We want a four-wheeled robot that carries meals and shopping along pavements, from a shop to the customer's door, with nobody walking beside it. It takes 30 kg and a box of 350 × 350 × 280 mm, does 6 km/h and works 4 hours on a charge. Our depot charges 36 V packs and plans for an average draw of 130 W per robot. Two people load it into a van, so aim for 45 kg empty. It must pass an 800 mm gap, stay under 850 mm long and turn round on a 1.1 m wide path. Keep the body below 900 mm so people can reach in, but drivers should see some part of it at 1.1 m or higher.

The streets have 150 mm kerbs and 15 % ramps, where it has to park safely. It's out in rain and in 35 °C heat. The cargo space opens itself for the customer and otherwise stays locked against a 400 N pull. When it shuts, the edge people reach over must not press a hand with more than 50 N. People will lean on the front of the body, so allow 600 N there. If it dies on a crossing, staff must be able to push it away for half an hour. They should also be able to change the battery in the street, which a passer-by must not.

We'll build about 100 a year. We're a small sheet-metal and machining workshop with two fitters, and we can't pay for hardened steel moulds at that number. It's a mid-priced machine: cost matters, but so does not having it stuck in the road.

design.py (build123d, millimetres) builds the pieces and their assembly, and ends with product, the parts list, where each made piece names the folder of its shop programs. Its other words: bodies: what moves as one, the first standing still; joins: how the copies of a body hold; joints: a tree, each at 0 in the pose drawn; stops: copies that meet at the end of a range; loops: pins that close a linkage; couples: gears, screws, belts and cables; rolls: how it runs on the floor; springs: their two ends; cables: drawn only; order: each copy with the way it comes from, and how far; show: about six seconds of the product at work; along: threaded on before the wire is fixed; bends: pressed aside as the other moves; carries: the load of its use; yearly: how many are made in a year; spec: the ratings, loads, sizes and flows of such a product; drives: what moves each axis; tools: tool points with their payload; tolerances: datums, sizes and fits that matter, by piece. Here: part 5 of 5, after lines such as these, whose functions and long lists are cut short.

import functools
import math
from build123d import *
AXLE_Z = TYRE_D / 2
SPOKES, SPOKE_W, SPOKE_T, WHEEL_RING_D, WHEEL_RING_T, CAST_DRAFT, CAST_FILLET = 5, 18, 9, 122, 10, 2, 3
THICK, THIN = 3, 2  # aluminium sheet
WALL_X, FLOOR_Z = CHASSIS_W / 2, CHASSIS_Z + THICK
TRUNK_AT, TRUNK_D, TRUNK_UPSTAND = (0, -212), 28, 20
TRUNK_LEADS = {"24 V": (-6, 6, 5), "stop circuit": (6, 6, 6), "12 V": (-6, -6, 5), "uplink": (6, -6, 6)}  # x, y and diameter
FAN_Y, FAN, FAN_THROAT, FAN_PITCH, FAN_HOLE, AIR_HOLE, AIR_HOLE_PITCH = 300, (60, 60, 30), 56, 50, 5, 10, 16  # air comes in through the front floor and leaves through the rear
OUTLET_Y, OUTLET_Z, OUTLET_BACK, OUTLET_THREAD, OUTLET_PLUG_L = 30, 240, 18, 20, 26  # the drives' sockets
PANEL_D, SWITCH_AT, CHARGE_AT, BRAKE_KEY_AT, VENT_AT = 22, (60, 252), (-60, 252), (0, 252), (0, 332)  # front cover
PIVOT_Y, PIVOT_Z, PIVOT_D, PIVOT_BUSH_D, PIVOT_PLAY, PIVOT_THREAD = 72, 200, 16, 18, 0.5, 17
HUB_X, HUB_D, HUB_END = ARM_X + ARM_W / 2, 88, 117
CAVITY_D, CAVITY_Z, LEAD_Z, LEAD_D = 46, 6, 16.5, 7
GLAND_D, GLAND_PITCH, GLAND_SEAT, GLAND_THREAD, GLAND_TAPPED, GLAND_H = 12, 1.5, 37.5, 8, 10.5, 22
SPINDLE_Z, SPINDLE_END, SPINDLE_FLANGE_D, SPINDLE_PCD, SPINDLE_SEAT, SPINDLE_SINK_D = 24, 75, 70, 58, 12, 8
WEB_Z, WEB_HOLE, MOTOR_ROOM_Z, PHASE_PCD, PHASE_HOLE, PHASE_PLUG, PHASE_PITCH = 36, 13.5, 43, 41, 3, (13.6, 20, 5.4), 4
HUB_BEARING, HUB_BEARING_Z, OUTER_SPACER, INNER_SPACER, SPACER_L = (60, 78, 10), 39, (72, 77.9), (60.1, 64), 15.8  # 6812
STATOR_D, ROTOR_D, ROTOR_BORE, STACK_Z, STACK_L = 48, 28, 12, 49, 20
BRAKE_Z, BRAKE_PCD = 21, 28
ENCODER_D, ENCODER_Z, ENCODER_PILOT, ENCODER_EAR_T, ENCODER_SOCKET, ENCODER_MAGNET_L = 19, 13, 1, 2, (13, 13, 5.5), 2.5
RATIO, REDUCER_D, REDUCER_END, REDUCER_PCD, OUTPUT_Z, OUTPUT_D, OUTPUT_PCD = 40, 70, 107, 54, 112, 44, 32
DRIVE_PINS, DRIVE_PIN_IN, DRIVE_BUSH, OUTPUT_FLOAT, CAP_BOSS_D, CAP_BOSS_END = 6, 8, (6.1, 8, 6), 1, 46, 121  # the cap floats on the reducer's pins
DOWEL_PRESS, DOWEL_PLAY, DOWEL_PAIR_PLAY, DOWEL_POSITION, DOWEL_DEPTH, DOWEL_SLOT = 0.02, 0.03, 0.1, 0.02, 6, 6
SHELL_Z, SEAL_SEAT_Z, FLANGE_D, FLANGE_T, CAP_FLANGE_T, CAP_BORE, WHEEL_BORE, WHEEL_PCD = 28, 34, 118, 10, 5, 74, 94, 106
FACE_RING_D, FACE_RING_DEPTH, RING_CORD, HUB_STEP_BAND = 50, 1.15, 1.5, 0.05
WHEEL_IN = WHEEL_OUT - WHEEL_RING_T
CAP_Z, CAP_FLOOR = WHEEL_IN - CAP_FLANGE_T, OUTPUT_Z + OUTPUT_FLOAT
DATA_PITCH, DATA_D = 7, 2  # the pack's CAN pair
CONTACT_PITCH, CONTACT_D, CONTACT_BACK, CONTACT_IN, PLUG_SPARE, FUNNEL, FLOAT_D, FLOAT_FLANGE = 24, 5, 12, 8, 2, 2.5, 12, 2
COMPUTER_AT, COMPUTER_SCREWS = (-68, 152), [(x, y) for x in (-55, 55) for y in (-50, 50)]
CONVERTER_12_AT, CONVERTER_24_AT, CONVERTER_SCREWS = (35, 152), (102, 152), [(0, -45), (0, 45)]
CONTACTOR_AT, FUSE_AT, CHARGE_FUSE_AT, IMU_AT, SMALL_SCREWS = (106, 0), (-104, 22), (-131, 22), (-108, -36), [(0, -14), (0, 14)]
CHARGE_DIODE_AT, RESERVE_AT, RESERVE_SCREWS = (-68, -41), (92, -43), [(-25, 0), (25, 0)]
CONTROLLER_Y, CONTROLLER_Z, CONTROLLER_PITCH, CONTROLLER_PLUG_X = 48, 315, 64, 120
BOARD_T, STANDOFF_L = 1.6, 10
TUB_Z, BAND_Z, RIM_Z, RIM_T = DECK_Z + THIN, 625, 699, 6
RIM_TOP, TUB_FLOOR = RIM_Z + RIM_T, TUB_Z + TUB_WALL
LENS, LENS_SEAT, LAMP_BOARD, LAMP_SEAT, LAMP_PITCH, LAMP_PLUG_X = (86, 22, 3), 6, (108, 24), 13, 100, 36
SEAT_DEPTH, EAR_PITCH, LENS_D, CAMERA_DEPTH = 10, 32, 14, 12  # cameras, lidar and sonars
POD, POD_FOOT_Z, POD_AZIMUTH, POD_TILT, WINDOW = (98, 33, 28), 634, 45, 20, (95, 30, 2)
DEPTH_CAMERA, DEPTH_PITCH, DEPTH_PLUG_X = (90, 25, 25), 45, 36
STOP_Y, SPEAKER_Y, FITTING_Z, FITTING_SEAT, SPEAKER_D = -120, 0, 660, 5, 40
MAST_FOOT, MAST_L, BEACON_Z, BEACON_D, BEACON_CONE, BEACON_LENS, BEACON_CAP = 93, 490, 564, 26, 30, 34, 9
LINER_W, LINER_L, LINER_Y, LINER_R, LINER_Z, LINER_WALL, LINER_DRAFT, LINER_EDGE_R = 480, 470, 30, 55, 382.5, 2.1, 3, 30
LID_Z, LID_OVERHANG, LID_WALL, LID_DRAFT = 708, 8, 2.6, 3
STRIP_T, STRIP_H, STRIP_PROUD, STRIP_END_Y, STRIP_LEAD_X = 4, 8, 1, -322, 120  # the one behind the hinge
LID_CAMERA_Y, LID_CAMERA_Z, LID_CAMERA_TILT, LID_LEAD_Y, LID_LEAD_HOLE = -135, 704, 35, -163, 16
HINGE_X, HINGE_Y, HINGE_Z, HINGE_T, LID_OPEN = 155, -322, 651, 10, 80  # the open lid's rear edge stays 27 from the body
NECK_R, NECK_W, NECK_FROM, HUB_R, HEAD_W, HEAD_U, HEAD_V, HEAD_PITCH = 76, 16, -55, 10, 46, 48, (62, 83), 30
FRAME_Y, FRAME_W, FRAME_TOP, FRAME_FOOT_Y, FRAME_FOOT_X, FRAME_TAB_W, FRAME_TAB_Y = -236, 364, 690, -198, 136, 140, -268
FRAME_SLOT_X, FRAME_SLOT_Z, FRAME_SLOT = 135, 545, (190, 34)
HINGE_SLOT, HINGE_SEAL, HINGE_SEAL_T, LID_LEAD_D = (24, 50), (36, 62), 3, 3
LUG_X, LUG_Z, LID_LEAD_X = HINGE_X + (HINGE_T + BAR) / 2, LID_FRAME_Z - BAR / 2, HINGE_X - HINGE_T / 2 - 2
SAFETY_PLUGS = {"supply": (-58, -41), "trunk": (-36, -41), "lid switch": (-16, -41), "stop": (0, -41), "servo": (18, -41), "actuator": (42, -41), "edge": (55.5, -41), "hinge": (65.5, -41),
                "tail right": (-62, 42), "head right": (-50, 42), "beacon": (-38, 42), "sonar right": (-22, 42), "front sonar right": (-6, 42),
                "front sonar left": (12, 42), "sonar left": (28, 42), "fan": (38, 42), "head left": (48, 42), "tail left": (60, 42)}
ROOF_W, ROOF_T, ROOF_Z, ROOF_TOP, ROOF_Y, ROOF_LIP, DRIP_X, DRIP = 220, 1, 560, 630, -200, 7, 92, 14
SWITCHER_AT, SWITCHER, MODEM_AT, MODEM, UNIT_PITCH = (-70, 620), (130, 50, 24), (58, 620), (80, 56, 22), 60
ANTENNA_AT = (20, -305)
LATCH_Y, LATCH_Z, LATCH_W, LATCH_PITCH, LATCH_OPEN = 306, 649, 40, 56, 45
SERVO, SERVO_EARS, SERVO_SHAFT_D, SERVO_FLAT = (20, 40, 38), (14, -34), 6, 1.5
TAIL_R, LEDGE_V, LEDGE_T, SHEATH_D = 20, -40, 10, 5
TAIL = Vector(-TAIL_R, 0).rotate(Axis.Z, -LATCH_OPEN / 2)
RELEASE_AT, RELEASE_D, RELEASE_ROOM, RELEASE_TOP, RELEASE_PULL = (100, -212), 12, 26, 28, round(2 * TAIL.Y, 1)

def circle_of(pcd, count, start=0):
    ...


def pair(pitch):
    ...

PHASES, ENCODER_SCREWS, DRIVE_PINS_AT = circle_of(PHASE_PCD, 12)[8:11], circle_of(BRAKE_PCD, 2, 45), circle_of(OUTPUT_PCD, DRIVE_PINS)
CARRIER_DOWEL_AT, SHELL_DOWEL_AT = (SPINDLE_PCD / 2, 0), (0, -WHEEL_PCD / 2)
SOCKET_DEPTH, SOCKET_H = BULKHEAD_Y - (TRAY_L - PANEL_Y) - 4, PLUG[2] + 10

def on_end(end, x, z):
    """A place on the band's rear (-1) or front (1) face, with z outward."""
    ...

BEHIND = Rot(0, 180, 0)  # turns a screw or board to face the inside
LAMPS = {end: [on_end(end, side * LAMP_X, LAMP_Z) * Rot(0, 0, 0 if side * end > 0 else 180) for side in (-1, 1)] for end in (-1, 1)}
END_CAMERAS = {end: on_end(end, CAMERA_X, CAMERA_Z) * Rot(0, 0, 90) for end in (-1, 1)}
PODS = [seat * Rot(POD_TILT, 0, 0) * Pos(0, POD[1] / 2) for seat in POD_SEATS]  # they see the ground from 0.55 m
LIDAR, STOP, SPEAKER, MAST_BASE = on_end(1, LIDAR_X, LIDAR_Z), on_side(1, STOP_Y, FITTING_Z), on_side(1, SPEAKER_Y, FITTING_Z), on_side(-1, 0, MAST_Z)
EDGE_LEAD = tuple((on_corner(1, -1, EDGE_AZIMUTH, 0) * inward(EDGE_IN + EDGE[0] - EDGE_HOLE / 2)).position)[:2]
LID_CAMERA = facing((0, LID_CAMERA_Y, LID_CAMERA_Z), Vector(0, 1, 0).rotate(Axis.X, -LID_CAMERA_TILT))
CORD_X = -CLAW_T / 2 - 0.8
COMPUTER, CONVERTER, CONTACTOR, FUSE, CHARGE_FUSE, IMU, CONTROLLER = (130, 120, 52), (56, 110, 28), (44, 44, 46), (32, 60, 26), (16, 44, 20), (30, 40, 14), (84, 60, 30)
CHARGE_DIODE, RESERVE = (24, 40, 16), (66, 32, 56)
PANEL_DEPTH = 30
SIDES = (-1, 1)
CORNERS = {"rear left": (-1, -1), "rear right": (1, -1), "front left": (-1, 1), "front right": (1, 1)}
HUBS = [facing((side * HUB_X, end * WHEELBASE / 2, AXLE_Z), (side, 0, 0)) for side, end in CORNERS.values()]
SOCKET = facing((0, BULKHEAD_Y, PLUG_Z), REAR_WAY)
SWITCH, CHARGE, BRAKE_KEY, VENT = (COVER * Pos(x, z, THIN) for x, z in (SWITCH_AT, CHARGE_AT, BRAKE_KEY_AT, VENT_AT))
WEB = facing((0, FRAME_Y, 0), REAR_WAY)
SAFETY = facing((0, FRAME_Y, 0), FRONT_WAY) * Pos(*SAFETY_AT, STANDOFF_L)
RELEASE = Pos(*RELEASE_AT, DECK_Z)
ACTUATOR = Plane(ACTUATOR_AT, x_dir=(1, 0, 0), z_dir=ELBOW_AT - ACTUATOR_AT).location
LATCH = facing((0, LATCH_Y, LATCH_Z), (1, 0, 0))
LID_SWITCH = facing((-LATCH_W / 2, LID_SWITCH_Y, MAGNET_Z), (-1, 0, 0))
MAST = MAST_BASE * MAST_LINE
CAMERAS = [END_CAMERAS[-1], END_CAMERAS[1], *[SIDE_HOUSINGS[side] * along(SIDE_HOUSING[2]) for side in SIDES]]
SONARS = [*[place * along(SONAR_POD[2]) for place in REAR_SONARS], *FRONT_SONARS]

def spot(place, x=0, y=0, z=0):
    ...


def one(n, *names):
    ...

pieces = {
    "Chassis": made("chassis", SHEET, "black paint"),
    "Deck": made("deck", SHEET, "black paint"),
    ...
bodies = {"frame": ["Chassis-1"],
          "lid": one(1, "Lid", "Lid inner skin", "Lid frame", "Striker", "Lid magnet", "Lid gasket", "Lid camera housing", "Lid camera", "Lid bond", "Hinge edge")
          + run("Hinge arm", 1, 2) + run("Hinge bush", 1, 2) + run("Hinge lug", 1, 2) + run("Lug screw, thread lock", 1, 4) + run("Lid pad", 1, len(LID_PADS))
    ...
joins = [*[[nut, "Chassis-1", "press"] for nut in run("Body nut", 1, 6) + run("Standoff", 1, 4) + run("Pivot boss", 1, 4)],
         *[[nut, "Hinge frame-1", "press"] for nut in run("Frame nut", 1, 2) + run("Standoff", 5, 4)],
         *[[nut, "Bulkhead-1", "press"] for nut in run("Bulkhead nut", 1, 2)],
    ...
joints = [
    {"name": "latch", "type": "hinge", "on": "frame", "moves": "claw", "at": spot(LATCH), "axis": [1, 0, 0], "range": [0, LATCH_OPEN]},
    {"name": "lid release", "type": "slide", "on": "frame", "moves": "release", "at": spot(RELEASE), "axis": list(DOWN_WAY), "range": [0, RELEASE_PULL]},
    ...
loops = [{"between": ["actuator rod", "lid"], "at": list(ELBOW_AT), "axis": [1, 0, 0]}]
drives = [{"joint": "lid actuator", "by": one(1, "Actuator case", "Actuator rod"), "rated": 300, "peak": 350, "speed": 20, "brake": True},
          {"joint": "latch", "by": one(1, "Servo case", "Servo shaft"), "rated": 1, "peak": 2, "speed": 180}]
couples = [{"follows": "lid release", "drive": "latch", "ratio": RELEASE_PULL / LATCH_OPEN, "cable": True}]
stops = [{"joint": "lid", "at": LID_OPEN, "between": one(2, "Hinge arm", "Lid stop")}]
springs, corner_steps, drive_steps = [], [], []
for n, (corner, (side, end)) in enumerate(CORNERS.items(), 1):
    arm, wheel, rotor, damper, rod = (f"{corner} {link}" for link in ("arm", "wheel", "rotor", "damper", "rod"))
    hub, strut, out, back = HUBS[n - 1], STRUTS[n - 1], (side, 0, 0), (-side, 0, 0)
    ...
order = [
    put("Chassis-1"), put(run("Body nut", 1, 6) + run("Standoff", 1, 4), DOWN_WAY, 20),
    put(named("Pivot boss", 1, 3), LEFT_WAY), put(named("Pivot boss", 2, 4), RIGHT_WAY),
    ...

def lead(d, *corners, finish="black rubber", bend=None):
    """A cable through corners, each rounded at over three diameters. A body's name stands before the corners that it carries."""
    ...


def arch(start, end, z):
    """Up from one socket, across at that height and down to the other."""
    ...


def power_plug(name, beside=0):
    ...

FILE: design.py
def safety_plug(name):
    return spot(SAFETY, *SAFETY_PLUGS[name], BOARD_T)


def hub_port(k):
    return spot(WEB, SWITCHER_AT[0] - 50 + 20 * (k // 2), SWITCHER_AT[1] - 10 + 20 * (k % 2), SWITCHER[2])


def socket_on(centre, size, x, y):
    return [centre[0] + x, centre[1] + y, FLOOR_Z + size[2]]


LANE_Y, BOARD_LANE_Y = -322, -207
SIDE_LANE = [(272, 215), (200, 300)]
REAR_LANE, FRONT_LANE = [(130, -332), (180, -330.5), (215, -318), (272, -250)], [(150, -214), (205, -214), (272, -170)]


def into(place, depth, x, z):
    """Up from that height and into a device from behind."""
    behind = spot(place, x, 0, -depth - 16)
    return [(behind[0], behind[1], z), behind, spot(place, x, 0, -depth)]


def from_hub(k, side, z, corners, place, depth, x=0):
    """From the rear bay along the tub's wall at that height, past so many corners of its side."""
    start = hub_port(k)
    return [start, (start[0], LANE_Y, start[2]), *[(side * u, v, z) for u, v in REAR_LANE + SIDE_LANE[:corners]], *into(place, depth, x, z)]


def off_board(name, side):
    """Out of its plug and down to a drip loop beside the board, from which it rises again."""
    x, y, z = safety_plug(name)
    return [(x, y, z), (x, BOARD_LANE_Y, z), (side * DRIP_X, BOARD_LANE_Y, z - DRIP - abs(side * DRIP_X - x) / 8)]


def from_board(name, side, z, corners, place, depth, x=0):
    """The same from the safety board, between the hinge frame and the liner."""
    return [*off_board(name, side), *[(side * u, v, z) for u, v in FRONT_LANE + SIDE_LANE[:corners]], *into(place, depth, x, z)]


def through_frame(name, side, z):
    """From the safety board through a slot of the hinge frame into the rear bay."""
    return [*off_board(name, side), (side * FRAME_SLOT_X, BOARD_LANE_Y, z), (side * FRAME_SLOT_X, FRAME_Y - 20, z)]


def up_trunk(name, start, z, end):
    """From the chassis through the trunk's grommet: to the safety board, or through the hinge frame's arch."""
    x, y, d = TRUNK_LEADS[name]
    rest = [(end[0], BOARD_LANE_Y + 4, end[2])] if y > 0 else [(x, -290, 408), (end[0], -290, end[2])]
    x, y = TRUNK_AT[0] + x, TRUNK_AT[1] + y
    return [d, start, (start[0], start[1], z), (x, y, z), (x, y, 408), *rest, end]


def up_neck(side):
    """Across the hinge's axis, and along the neck of an arm through its seal."""
    on_neck = lambda x, r, angle: (side * x, HINGE_Y + r * math.cos(math.radians(angle)), HINGE_Z + r * math.sin(math.radians(angle)))
    return [(side * 100, -300, 635), (side * 112, HINGE_Y, HINGE_Z), "lid", (side * 134, HINGE_Y, HINGE_Z), on_neck(145, 55, -28), *[on_neck(LID_LEAD_X, NECK_R, angle) for angle in (-12, 4, 20, 36, 42, 48, 52)]]


# Rails: the battery gives 36 V, 50 A at peak, through its socket, the 50 A fuse and the main switch to the power board (6 mm2); it reports its current on CAN.
# The 10 A charge fuse hangs on the main fuse by a short heavy link; from it through the charge diode, and from the battery's minus post, 1.5 mm2 run
# to the charge socket, whose pins are dead without a charger. The charger's plug grounds the pilot line, which holds the watchdog relay off.
# From the power board: 36 V, 4 x 10 A through the contactor to the motor controllers, with CAN; 12 V 8 A to the computer and the camera hub;
# 24 V 4 A to the safety board. Each controller draws 10 A at most, which gives its motor the peak of 21 A up to 0.6 m/s.
# 24 V comes back down the trunk, unswitched: through a 1 A fuse to the controllers' logic and encoders, which so stay awake, and 0.1 A to the reserve battery's charger.
# One lead of 3 x 1.5 and 8 x 0.14 mm2 runs from its socket through a gland into the hub, to the phase plug and to the encoder's socket, which serves the brake too.
# The safety board drives the lid actuator, the latch servo, four lamps, the beacon and the fan, and reads the lid switch, two sensing edges, the pilot and four sonars.
# Stop circuit, all 24 V: the stop button feeds the lid actuator, the latch servo and the watchdog relay; the relay feeds the contactor's coil, the controllers'
# torque-off inputs and, through a switch and a 1 A fuse of their own, the brakes' coils (0.7 A). The brakes lift only once all four motors hold, and fall in before these let go.
# No motor can keep these lines alive, so the brakes fall in when button or relay opens.
# The brake key switch cuts the drives and feeds the brakes from the reserve battery, for 50 minutes, so that the robot can be pushed with its pack flat or out.
# The camera hub feeds and reads eight cameras, the lidar, the speaker and the modem, with 25 W at 5 V.
PLUS, MINUS = (spot(SOCKET, x, SOCKET_H / 2 + 3, CONTACT_BACK) for x, _ in pair(CONTACT_PITCH))
RELEASE_PATH = [(*RELEASE_AT, 450), (258, RELEASE_AT[1], 450), (258, LATCH_Y + TAIL.X, 450), (CORD_X, LATCH_Y + TAIL.X, 450)]
SENSOR_BACK, LAMP_BACK = SEAT_DEPTH + CAMERA_DEPTH, LAMP_SEAT + BOARD_T
JACKET_END, PHASE_Z = GLAND_SEAT - GLAND_TAPPED, ENCODER_Z - PHASE_PLUG[2] / 2
cables = [
    lead(6, *arch(PLUS, socket_on(FUSE_AT, FUSE, 8, -20), 300), finish="red rubber"),
    lead(6, *arch(MINUS, power_plug("battery", -3.6), 288)),
    lead(6, socket_on(FUSE_AT, FUSE, 8, 20), (FUSE_AT[0] + 8, FUSE_AT[1] + 20, SWITCH_AT[1] + 5), spot(SWITCH, 0, 5, -110), spot(SWITCH, 0, 5, -PANEL_DEPTH), finish="red rubber"),
    lead(6, spot(SWITCH, 0, -5, -PANEL_DEPTH), spot(SWITCH, 0, -5, -110), (*power_plug("battery", 3.6)[:2], SWITCH_AT[1] - 5), power_plug("battery", 3.6), finish="red rubber"),
    lead(5, *arch(socket_on(FUSE_AT, FUSE, -8, 20), socket_on(CHARGE_FUSE_AT, CHARGE_FUSE, 0, -15), 219), finish="red rubber"),
    lead(3, *arch(socket_on(CHARGE_FUSE_AT, CHARGE_FUSE, 0, 15), socket_on(CHARGE_DIODE_AT, CHARGE_DIODE, -6, -8), 225), finish="red rubber"),
    lead(3, *arch(socket_on(CHARGE_DIODE_AT, CHARGE_DIODE, 4, 8), (-80, 80, 238), 238)[:3], (40, 170, 256), spot(CHARGE, 0, 4, -60), spot(CHARGE, 0, 4, -PANEL_DEPTH), finish="red rubber"),
    lead(2.5, power_plug("pilot"), (*power_plug("pilot")[:2], 246), (40, 150, 246), spot(CHARGE, 5, 0, -60), spot(CHARGE, 5, 0, -PANEL_DEPTH), finish="grey rubber"),
    lead(3, *arch(spot(SOCKET, -DATA_PITCH / 2, SOCKET_H / 2 + 3, CONTACT_BACK), power_plug("pack"), 274), finish="grey rubber"),
    lead(3, *arch(power_plug("reserve"), socket_on(RESERVE_AT, RESERVE, -22, -6), 254)),
    lead(3, *arch(socket_on(RESERVE_AT, RESERVE, -22, 8), (RESERVE_AT[0] - 22, 70, 280), 280)[:3], spot(BRAKE_KEY, 0, 5, -70), spot(BRAKE_KEY, 0, 5, -PANEL_DEPTH), finish="red rubber"),
    lead(4, power_plug("key"), (*power_plug("key")[:2], 240), spot(BRAKE_KEY, z=-70), spot(BRAKE_KEY, z=-PANEL_DEPTH), finish="yellow rubber"),
    lead(3, spot(CHARGE, 0, -4, -PANEL_DEPTH), spot(CHARGE, 0, -4, -80), (40, 110, 305), (MINUS[0], MINUS[1], 305), MINUS),
    *[lead(6, *arch(power_plug("contactor", 3.6 * pole), socket_on(CONTACTOR_AT, CONTACTOR, 4, 8 * pole), 268), finish="red rubber") for pole in SIDES],
    lead(3, *arch(power_plug("coil"), socket_on(CONTACTOR_AT, CONTACTOR, -6, 15), 238)),
    lead(5, *arch(power_plug("12 V"), socket_on(CONVERTER_12_AT, CONVERTER, -12, -44), 232)),
    lead(5, *arch(power_plug("24 V"), socket_on(CONVERTER_24_AT, CONVERTER, -12, -44), 224)),
    lead(5, *arch(socket_on(CONVERTER_12_AT, CONVERTER, 12, -44), socket_on(COMPUTER_AT, COMPUTER, 50, -46), 272)),
    lead(4, *arch(power_plug("computer"), socket_on(COMPUTER_AT, COMPUTER, 32, -50), 264), finish="grey rubber"),
    lead(3, socket_on(IMU_AT, IMU, 0, 0), (*IMU_AT, 216), (-139, -10, 216), (-139, 60, 216), (-125, 74, 246), (COMPUTER_AT[0] - 52, COMPUTER_AT[1] - 48, 246), socket_on(COMPUTER_AT, COMPUTER, -52, -48), finish="grey rubber"),
    lead(*up_trunk("24 V", socket_on(CONVERTER_24_AT, CONVERTER, 4, -44), 338, safety_plug("supply"))),
    lead(*up_trunk("stop circuit", power_plug("trunk"), 330, safety_plug("trunk")), finish="grey rubber"),
    lead(*up_trunk("uplink", socket_on(COMPUTER_AT, COMPUTER, -14, -48), 322, hub_port(10)), finish="blue rubber"),
    lead(*up_trunk("12 V", socket_on(CONVERTER_12_AT, CONVERTER, 0, -44), 314, spot(WEB, SWITCHER_AT[0] + 59, SWITCHER_AT[1], SWITCHER[2]))),
    *[lead(3, *through_frame(f"tail {name}", side, 575), *into(place, LAMP_BACK, LAMP_PLUG_X, 575)) for name, side, place in zip(("left", "right"), SIDES, LAMPS[-1])],
    lead(3, hub_port(5), (hub_port(5)[0], -300, hub_port(5)[2]), spot(END_CAMERAS[-1], z=-SENSOR_BACK - 30), spot(END_CAMERAS[-1], z=-SENSOR_BACK), finish="blue rubber"),
    *[lead(3, *off_board(f"sonar {name}", side), *[(side * u, v, 590) for u, v in FRONT_LANE[:2]], *into(place, SENSOR_BACK, 0, 590)) for name, side, place in zip(("left", "right"), SIDES, SONARS)],
    lead(3, *from_board("front sonar left", -1, 560, 2, SONARS[2], SENSOR_BACK)),
    lead(3, *from_board("front sonar right", 1, 560, 2, SONARS[3], SENSOR_BACK)),
    lead(3, *from_board("head left", -1, 555, 2, LAMPS[1][0], LAMP_BACK, LAMP_PLUG_X)),
    lead(3, *from_board("head right", 1, 555, 2, LAMPS[1][1], LAMP_BACK, LAMP_PLUG_X)),
    lead(4, *from_board("stop", 1, 530, 0, STOP, PANEL_DEPTH), finish="yellow rubber"),
    lead(2.5, *from_board("beacon", -1, 584, 0, MAST_BASE, FITTING_SEAT)[:-1], spot(MAST), spot(MAST, z=BEACON_Z + BEACON_CONE + 4)),
    lead(3, *from_hub(11, 1, 578, 0, SPEAKER, FITTING_SEAT + 17), finish="blue rubber"),
    lead(3, *from_hub(0, -1, 574, 0, CAMERAS[2], SENSOR_BACK), finish="blue rubber"),
    lead(3, *from_hub(9, 1, 573, 0, CAMERAS[3], SENSOR_BACK), finish="blue rubber"),
    lead(4, *from_hub(2, -1, 567, 1, PODS[0], POD[2], DEPTH_PLUG_X), finish="blue rubber"),
    lead(4, *from_hub(8, 1, 567, 1, PODS[2], POD[2], -DEPTH_PLUG_X), finish="blue rubber"),
    lead(3, *from_hub(3, -1, 550, 2, CAMERAS[1], SENSOR_BACK), finish="blue rubber"),
    lead(4, *from_hub(4, -1, 544, 2, PODS[1], POD[2], DEPTH_PLUG_X), finish="blue rubber"),

    lead(3, *from_hub(7, 1, 550, 2, LIDAR, SENSOR_BACK), finish="blue rubber"),
    lead(3, *from_board("lid switch", -1, 538, 2, LID_SWITCH * BEHIND, 8)),
    lead(3, *from_board("servo", 1, 538, 2, Pos(LATCH_W / 2 + 26, LATCH_Y, LATCH_Z), SERVO[1] - 10)),
    lead(4, *through_frame("actuator", 1, 545)[:-1], "actuator", spot(ACTUATOR, -36, 0, 155), spot(ACTUATOR, -36, 0, 112)),
    lead(3, *off_board("fan", -1), *[(-u, v, 420) for u, v in FRONT_LANE + SIDE_LANE], (-70, FAN_Y, TUB_FLOOR + FAN[2] / 2), (-FAN[0] / 2, FAN_Y, TUB_FLOOR + FAN[2] / 2)),
    lead(3, *off_board("edge", 1), *[(u, v, 598) for u, v in FRONT_LANE[:2]], (EDGE_LEAD[0] - 24, EDGE_LEAD[1] + 10, 598), (EDGE_LEAD[0] - 24, EDGE_LEAD[1] + 10, 660), (*EDGE_LEAD, 680), (*EDGE_LEAD, RIM_TOP), finish="yellow rubber"),
    lead(LID_LEAD_D, *through_frame("hinge", 1, 600), *up_neck(1), (135, -285, 722), (STRIP_LEAD_X, -325, 722), (STRIP_LEAD_X, -338, LID_Z + 3), spot(on_end(-1, STRIP_LEAD_X, LID_Z + 3), z=LID_OVERHANG - LID_WALL - STRIP_T), finish="yellow rubber"),
    lead(SHEATH_D, spot(RELEASE, z=RELEASE_TOP), *RELEASE_PATH, (CORD_X, LATCH_Y + TAIL.X, LATCH_Z + LEDGE_V + LEDGE_T - 3), bend=50),
    lead(1.5, "release", spot(RELEASE, z=RELEASE_PULL + 3), "frame", *RELEASE_PATH, (CORD_X, LATCH_Y + TAIL.X, LATCH_Z + LEDGE_V + LEDGE_T), "claw", spot(LATCH, TAIL.X, TAIL.Y, CORD_X), finish="stainless steel", bend=50),
    lead(4, hub_port(6), (hub_port(6)[0], -280, hub_port(6)[2]), spot(WEB, MODEM_AT[0] - 20, MODEM_AT[1] - 10, 44), spot(WEB, MODEM_AT[0] - 20, MODEM_AT[1] - 10, MODEM[2]), finish="blue rubber"),
    lead(3, spot(WEB, MODEM_AT[0] - 20, MODEM_AT[1] + 14, MODEM[2]), (MODEM_AT[0] - 20, ANTENNA_AT[1], MODEM_AT[1] + 14), (MODEM_AT[0] - 20, ANTENNA_AT[1], RIM_Z - 12)),
    lead(LID_LEAD_D, hub_port(1), (hub_port(1)[0], -280, hub_port(1)[2]), *up_neck(-1), (-131, -274, 728), (-131, -274, 752),
         (0, LID_LEAD_Y, 752), spot(LID_CAMERA, z=-SENSOR_BACK - 12), spot(LID_CAMERA, z=-SENSOR_BACK), finish="blue rubber"),
]
for hub, (corner, (side, end)) in zip(HUBS, CORNERS.items()):
    plug, arm = side * CONTROLLER_PLUG_X, f"{corner} arm"
    under, outside = CONTROLLER_Z - CONTROLLER[1] / 2, side * (HUB_X + LEAD_Z)
    face, inboard = side * (WALL_X - THICK - CONTROLLER[2]), side * 88
    cables += [lead(6, *arch(power_plug(corner), (plug, end * (CONTROLLER_Y + 18), under), 250 + 6 * end), finish="orange rubber"),
               lead(7, *[(x, end * OUTLET_Y, z) for x, z in ((face, under + 7), (inboard, under + 7), (inboard, OUTLET_Z), (side * (WALL_X - OUTLET_BACK), OUTLET_Z))]),
               lead(LEAD_D, (side * (WALL_X + 4 + OUTLET_PLUG_L), end * OUTLET_Y, OUTLET_Z), (outside, end * OUTLET_Y, OUTLET_Z), (outside, end * PIVOT_Y, OUTLET_Z + 8),
                    arm, (outside, end * 135, OUTLET_Z + 8), spot(hub, 0, OUTLET_Z + 8 - AXLE_Z, LEAD_Z), spot(hub, 0, JACKET_END, LEAD_Z)),
               *[lead(2.2, arm, spot(hub, 2.2 * k, JACKET_END, LEAD_Z - 2.8 + 1.2 * abs(k)), spot(hub, 2.2 * k, CAVITY_D / 2 - 1, LEAD_Z - 2.8 + 1.2 * abs(k)),
                      spot(hub, k * PHASE_PITCH, PHASE_PLUG[1] / 2 + 3, PHASE_Z), spot(hub, k * PHASE_PITCH, PHASE_PLUG[1] / 2, PHASE_Z), finish="orange rubber") for k in (-1, 0, 1)],
               *[lead(2, arm, spot(hub, *phase, STACK_Z - 4), spot(hub, *phase, PHASE_Z), spot(hub, k * PHASE_PITCH, -PHASE_PLUG[1] / 2, PHASE_Z), finish="yellow rubber") for k, phase in enumerate(PHASES, -1)],
               lead(3.5, arm, spot(hub, 0, JACKET_END, LEAD_Z + 1.5), spot(hub, 0, ENCODER_SOCKET[1], LEAD_Z + 1.5), finish="grey rubber"),
               lead(1.5, arm, spot(hub, -12.5, 11, BRAKE_Z), spot(hub, -12.5, 11, BRAKE_Z - 5.5), spot(hub, -ENCODER_SOCKET[0] / 2, 11, BRAKE_Z - 5.5), finish="red rubber")]

# The steps that set the hub's end float of 0.2 are held close; the reducer's flange has 1 mm of room either way.
tolerances = {
    "Hub spindle": {"general": "ISO 2768-mK", "datums": [[*circle_of(REDUCER_PCD, 16)[1], SPINDLE_END], [0, STATOR_D / 2, STACK_Z + STACK_L]],
                    "features": [*[{"at": [x, y, SPINDLE_END - DOWEL_DEPTH / 2], "position": DOWEL_POSITION} for x, y in pair(REDUCER_PCD)],
                                 {"at": [0, HUB_BEARING[0] / 2 + 1, HUB_BEARING_Z], "place": HUB_STEP_BAND}]},
    "Hub shell": {"general": "ISO 2768-mK", "datums": [[*circle_of(WHEEL_PCD, SPOKES, 126)[0], CAP_Z], [0, HUB_BEARING[1] / 2, CAP_Z]],
                  "features": [{"at": [0, HUB_BEARING[1] / 2 - 1.5, HUB_BEARING_Z], "place": HUB_STEP_BAND}, {"at": [*SHELL_DOWEL_AT, CAP_Z - DOWEL_DEPTH / 2], "position": 2 * HUB_STEP_BAND}]},
    "Hub cap": {"general": "ISO 2768-mK", "datums": [[*circle_of(WHEEL_PCD, SPOKES, 126)[0], CAP_Z], [0, HUB_D / 2, WHEEL_IN]],
                "features": [*[{"at": [x, y, CAP_FLOOR + DRIVE_BUSH[2] / 2], "position": DOWEL_POSITION} for x, y in DRIVE_PINS_AT],
                             {"at": [0, (CAP_BORE + HUB_D) / 4, SPINDLE_END], "place": HUB_STEP_BAND}, {"at": [*SHELL_DOWEL_AT, WHEEL_IN - CAP_FLANGE_T / 2], "position": 2 * HUB_STEP_BAND}]},
    **{name: {"general": "ISO 2768-mK", "datums": [[0, sum(size) / 4, 0]], "features": [{"at": [0, sum(size) / 4, SPACER_L], "place": HUB_STEP_BAND}]}
       for name, size in (("Bearing spacer", OUTER_SPACER), ("Inner spacer", INNER_SPACER))},
}

product = {
    "name": "Sidewalk delivery robot",
    "yearly": 100,
    "pieces": pieces, "bodies": bodies, "joins": joins, "joints": joints, "stops": stops, "loops": loops, "couples": couples, "springs": springs, "drives": drives,
    "rolls": {"along": [0, 1, 0], "wheels": [[f"{corner} wheel", f"Tyre-{n}"] for n, corner in enumerate(CORNERS, 1)]},
    "tools": [{"on": "Cargo liner-1", "at": [0, LINER_Y, LINER_Z + LINER_WALL], "payload_kg": 30}],
    "carries": [{"on": ["Cargo liner-1"], "newtons": 300}],
    "bends": [["Pennant-1", skin] for skin in one(1, "Lid", "Lid inner skin")],
    "cables": cables,
    "tolerances": tolerances,
    "order": order,
    "show": [{"move": {"roll": 600}, "seconds": 1.6},
             {"move": {"front left suspension": 10, "front right suspension": 10}, "seconds": 0.4},
             {"move": {"front left suspension": 0, "front right suspension": 0, "rear left suspension": 10, "rear right suspension": 10}, "seconds": 0.4},
             {"move": {"rear left suspension": 0, "rear right suspension": 0, "latch": LATCH_OPEN}, "seconds": 0.4},
             {"move": {"lid": LID_OPEN}, "seconds": 1.6}, {"light": True, "seconds": 0.4},
             {"move": {"lid": 0}, "seconds": 1.4}, {"move": {"latch": 0}, "seconds": 0.3}],
    "spec": {"grams": 45000, "volts": 36, "watts": 130, "run_hours": 4, "use": "vehicle, outdoor"},
}
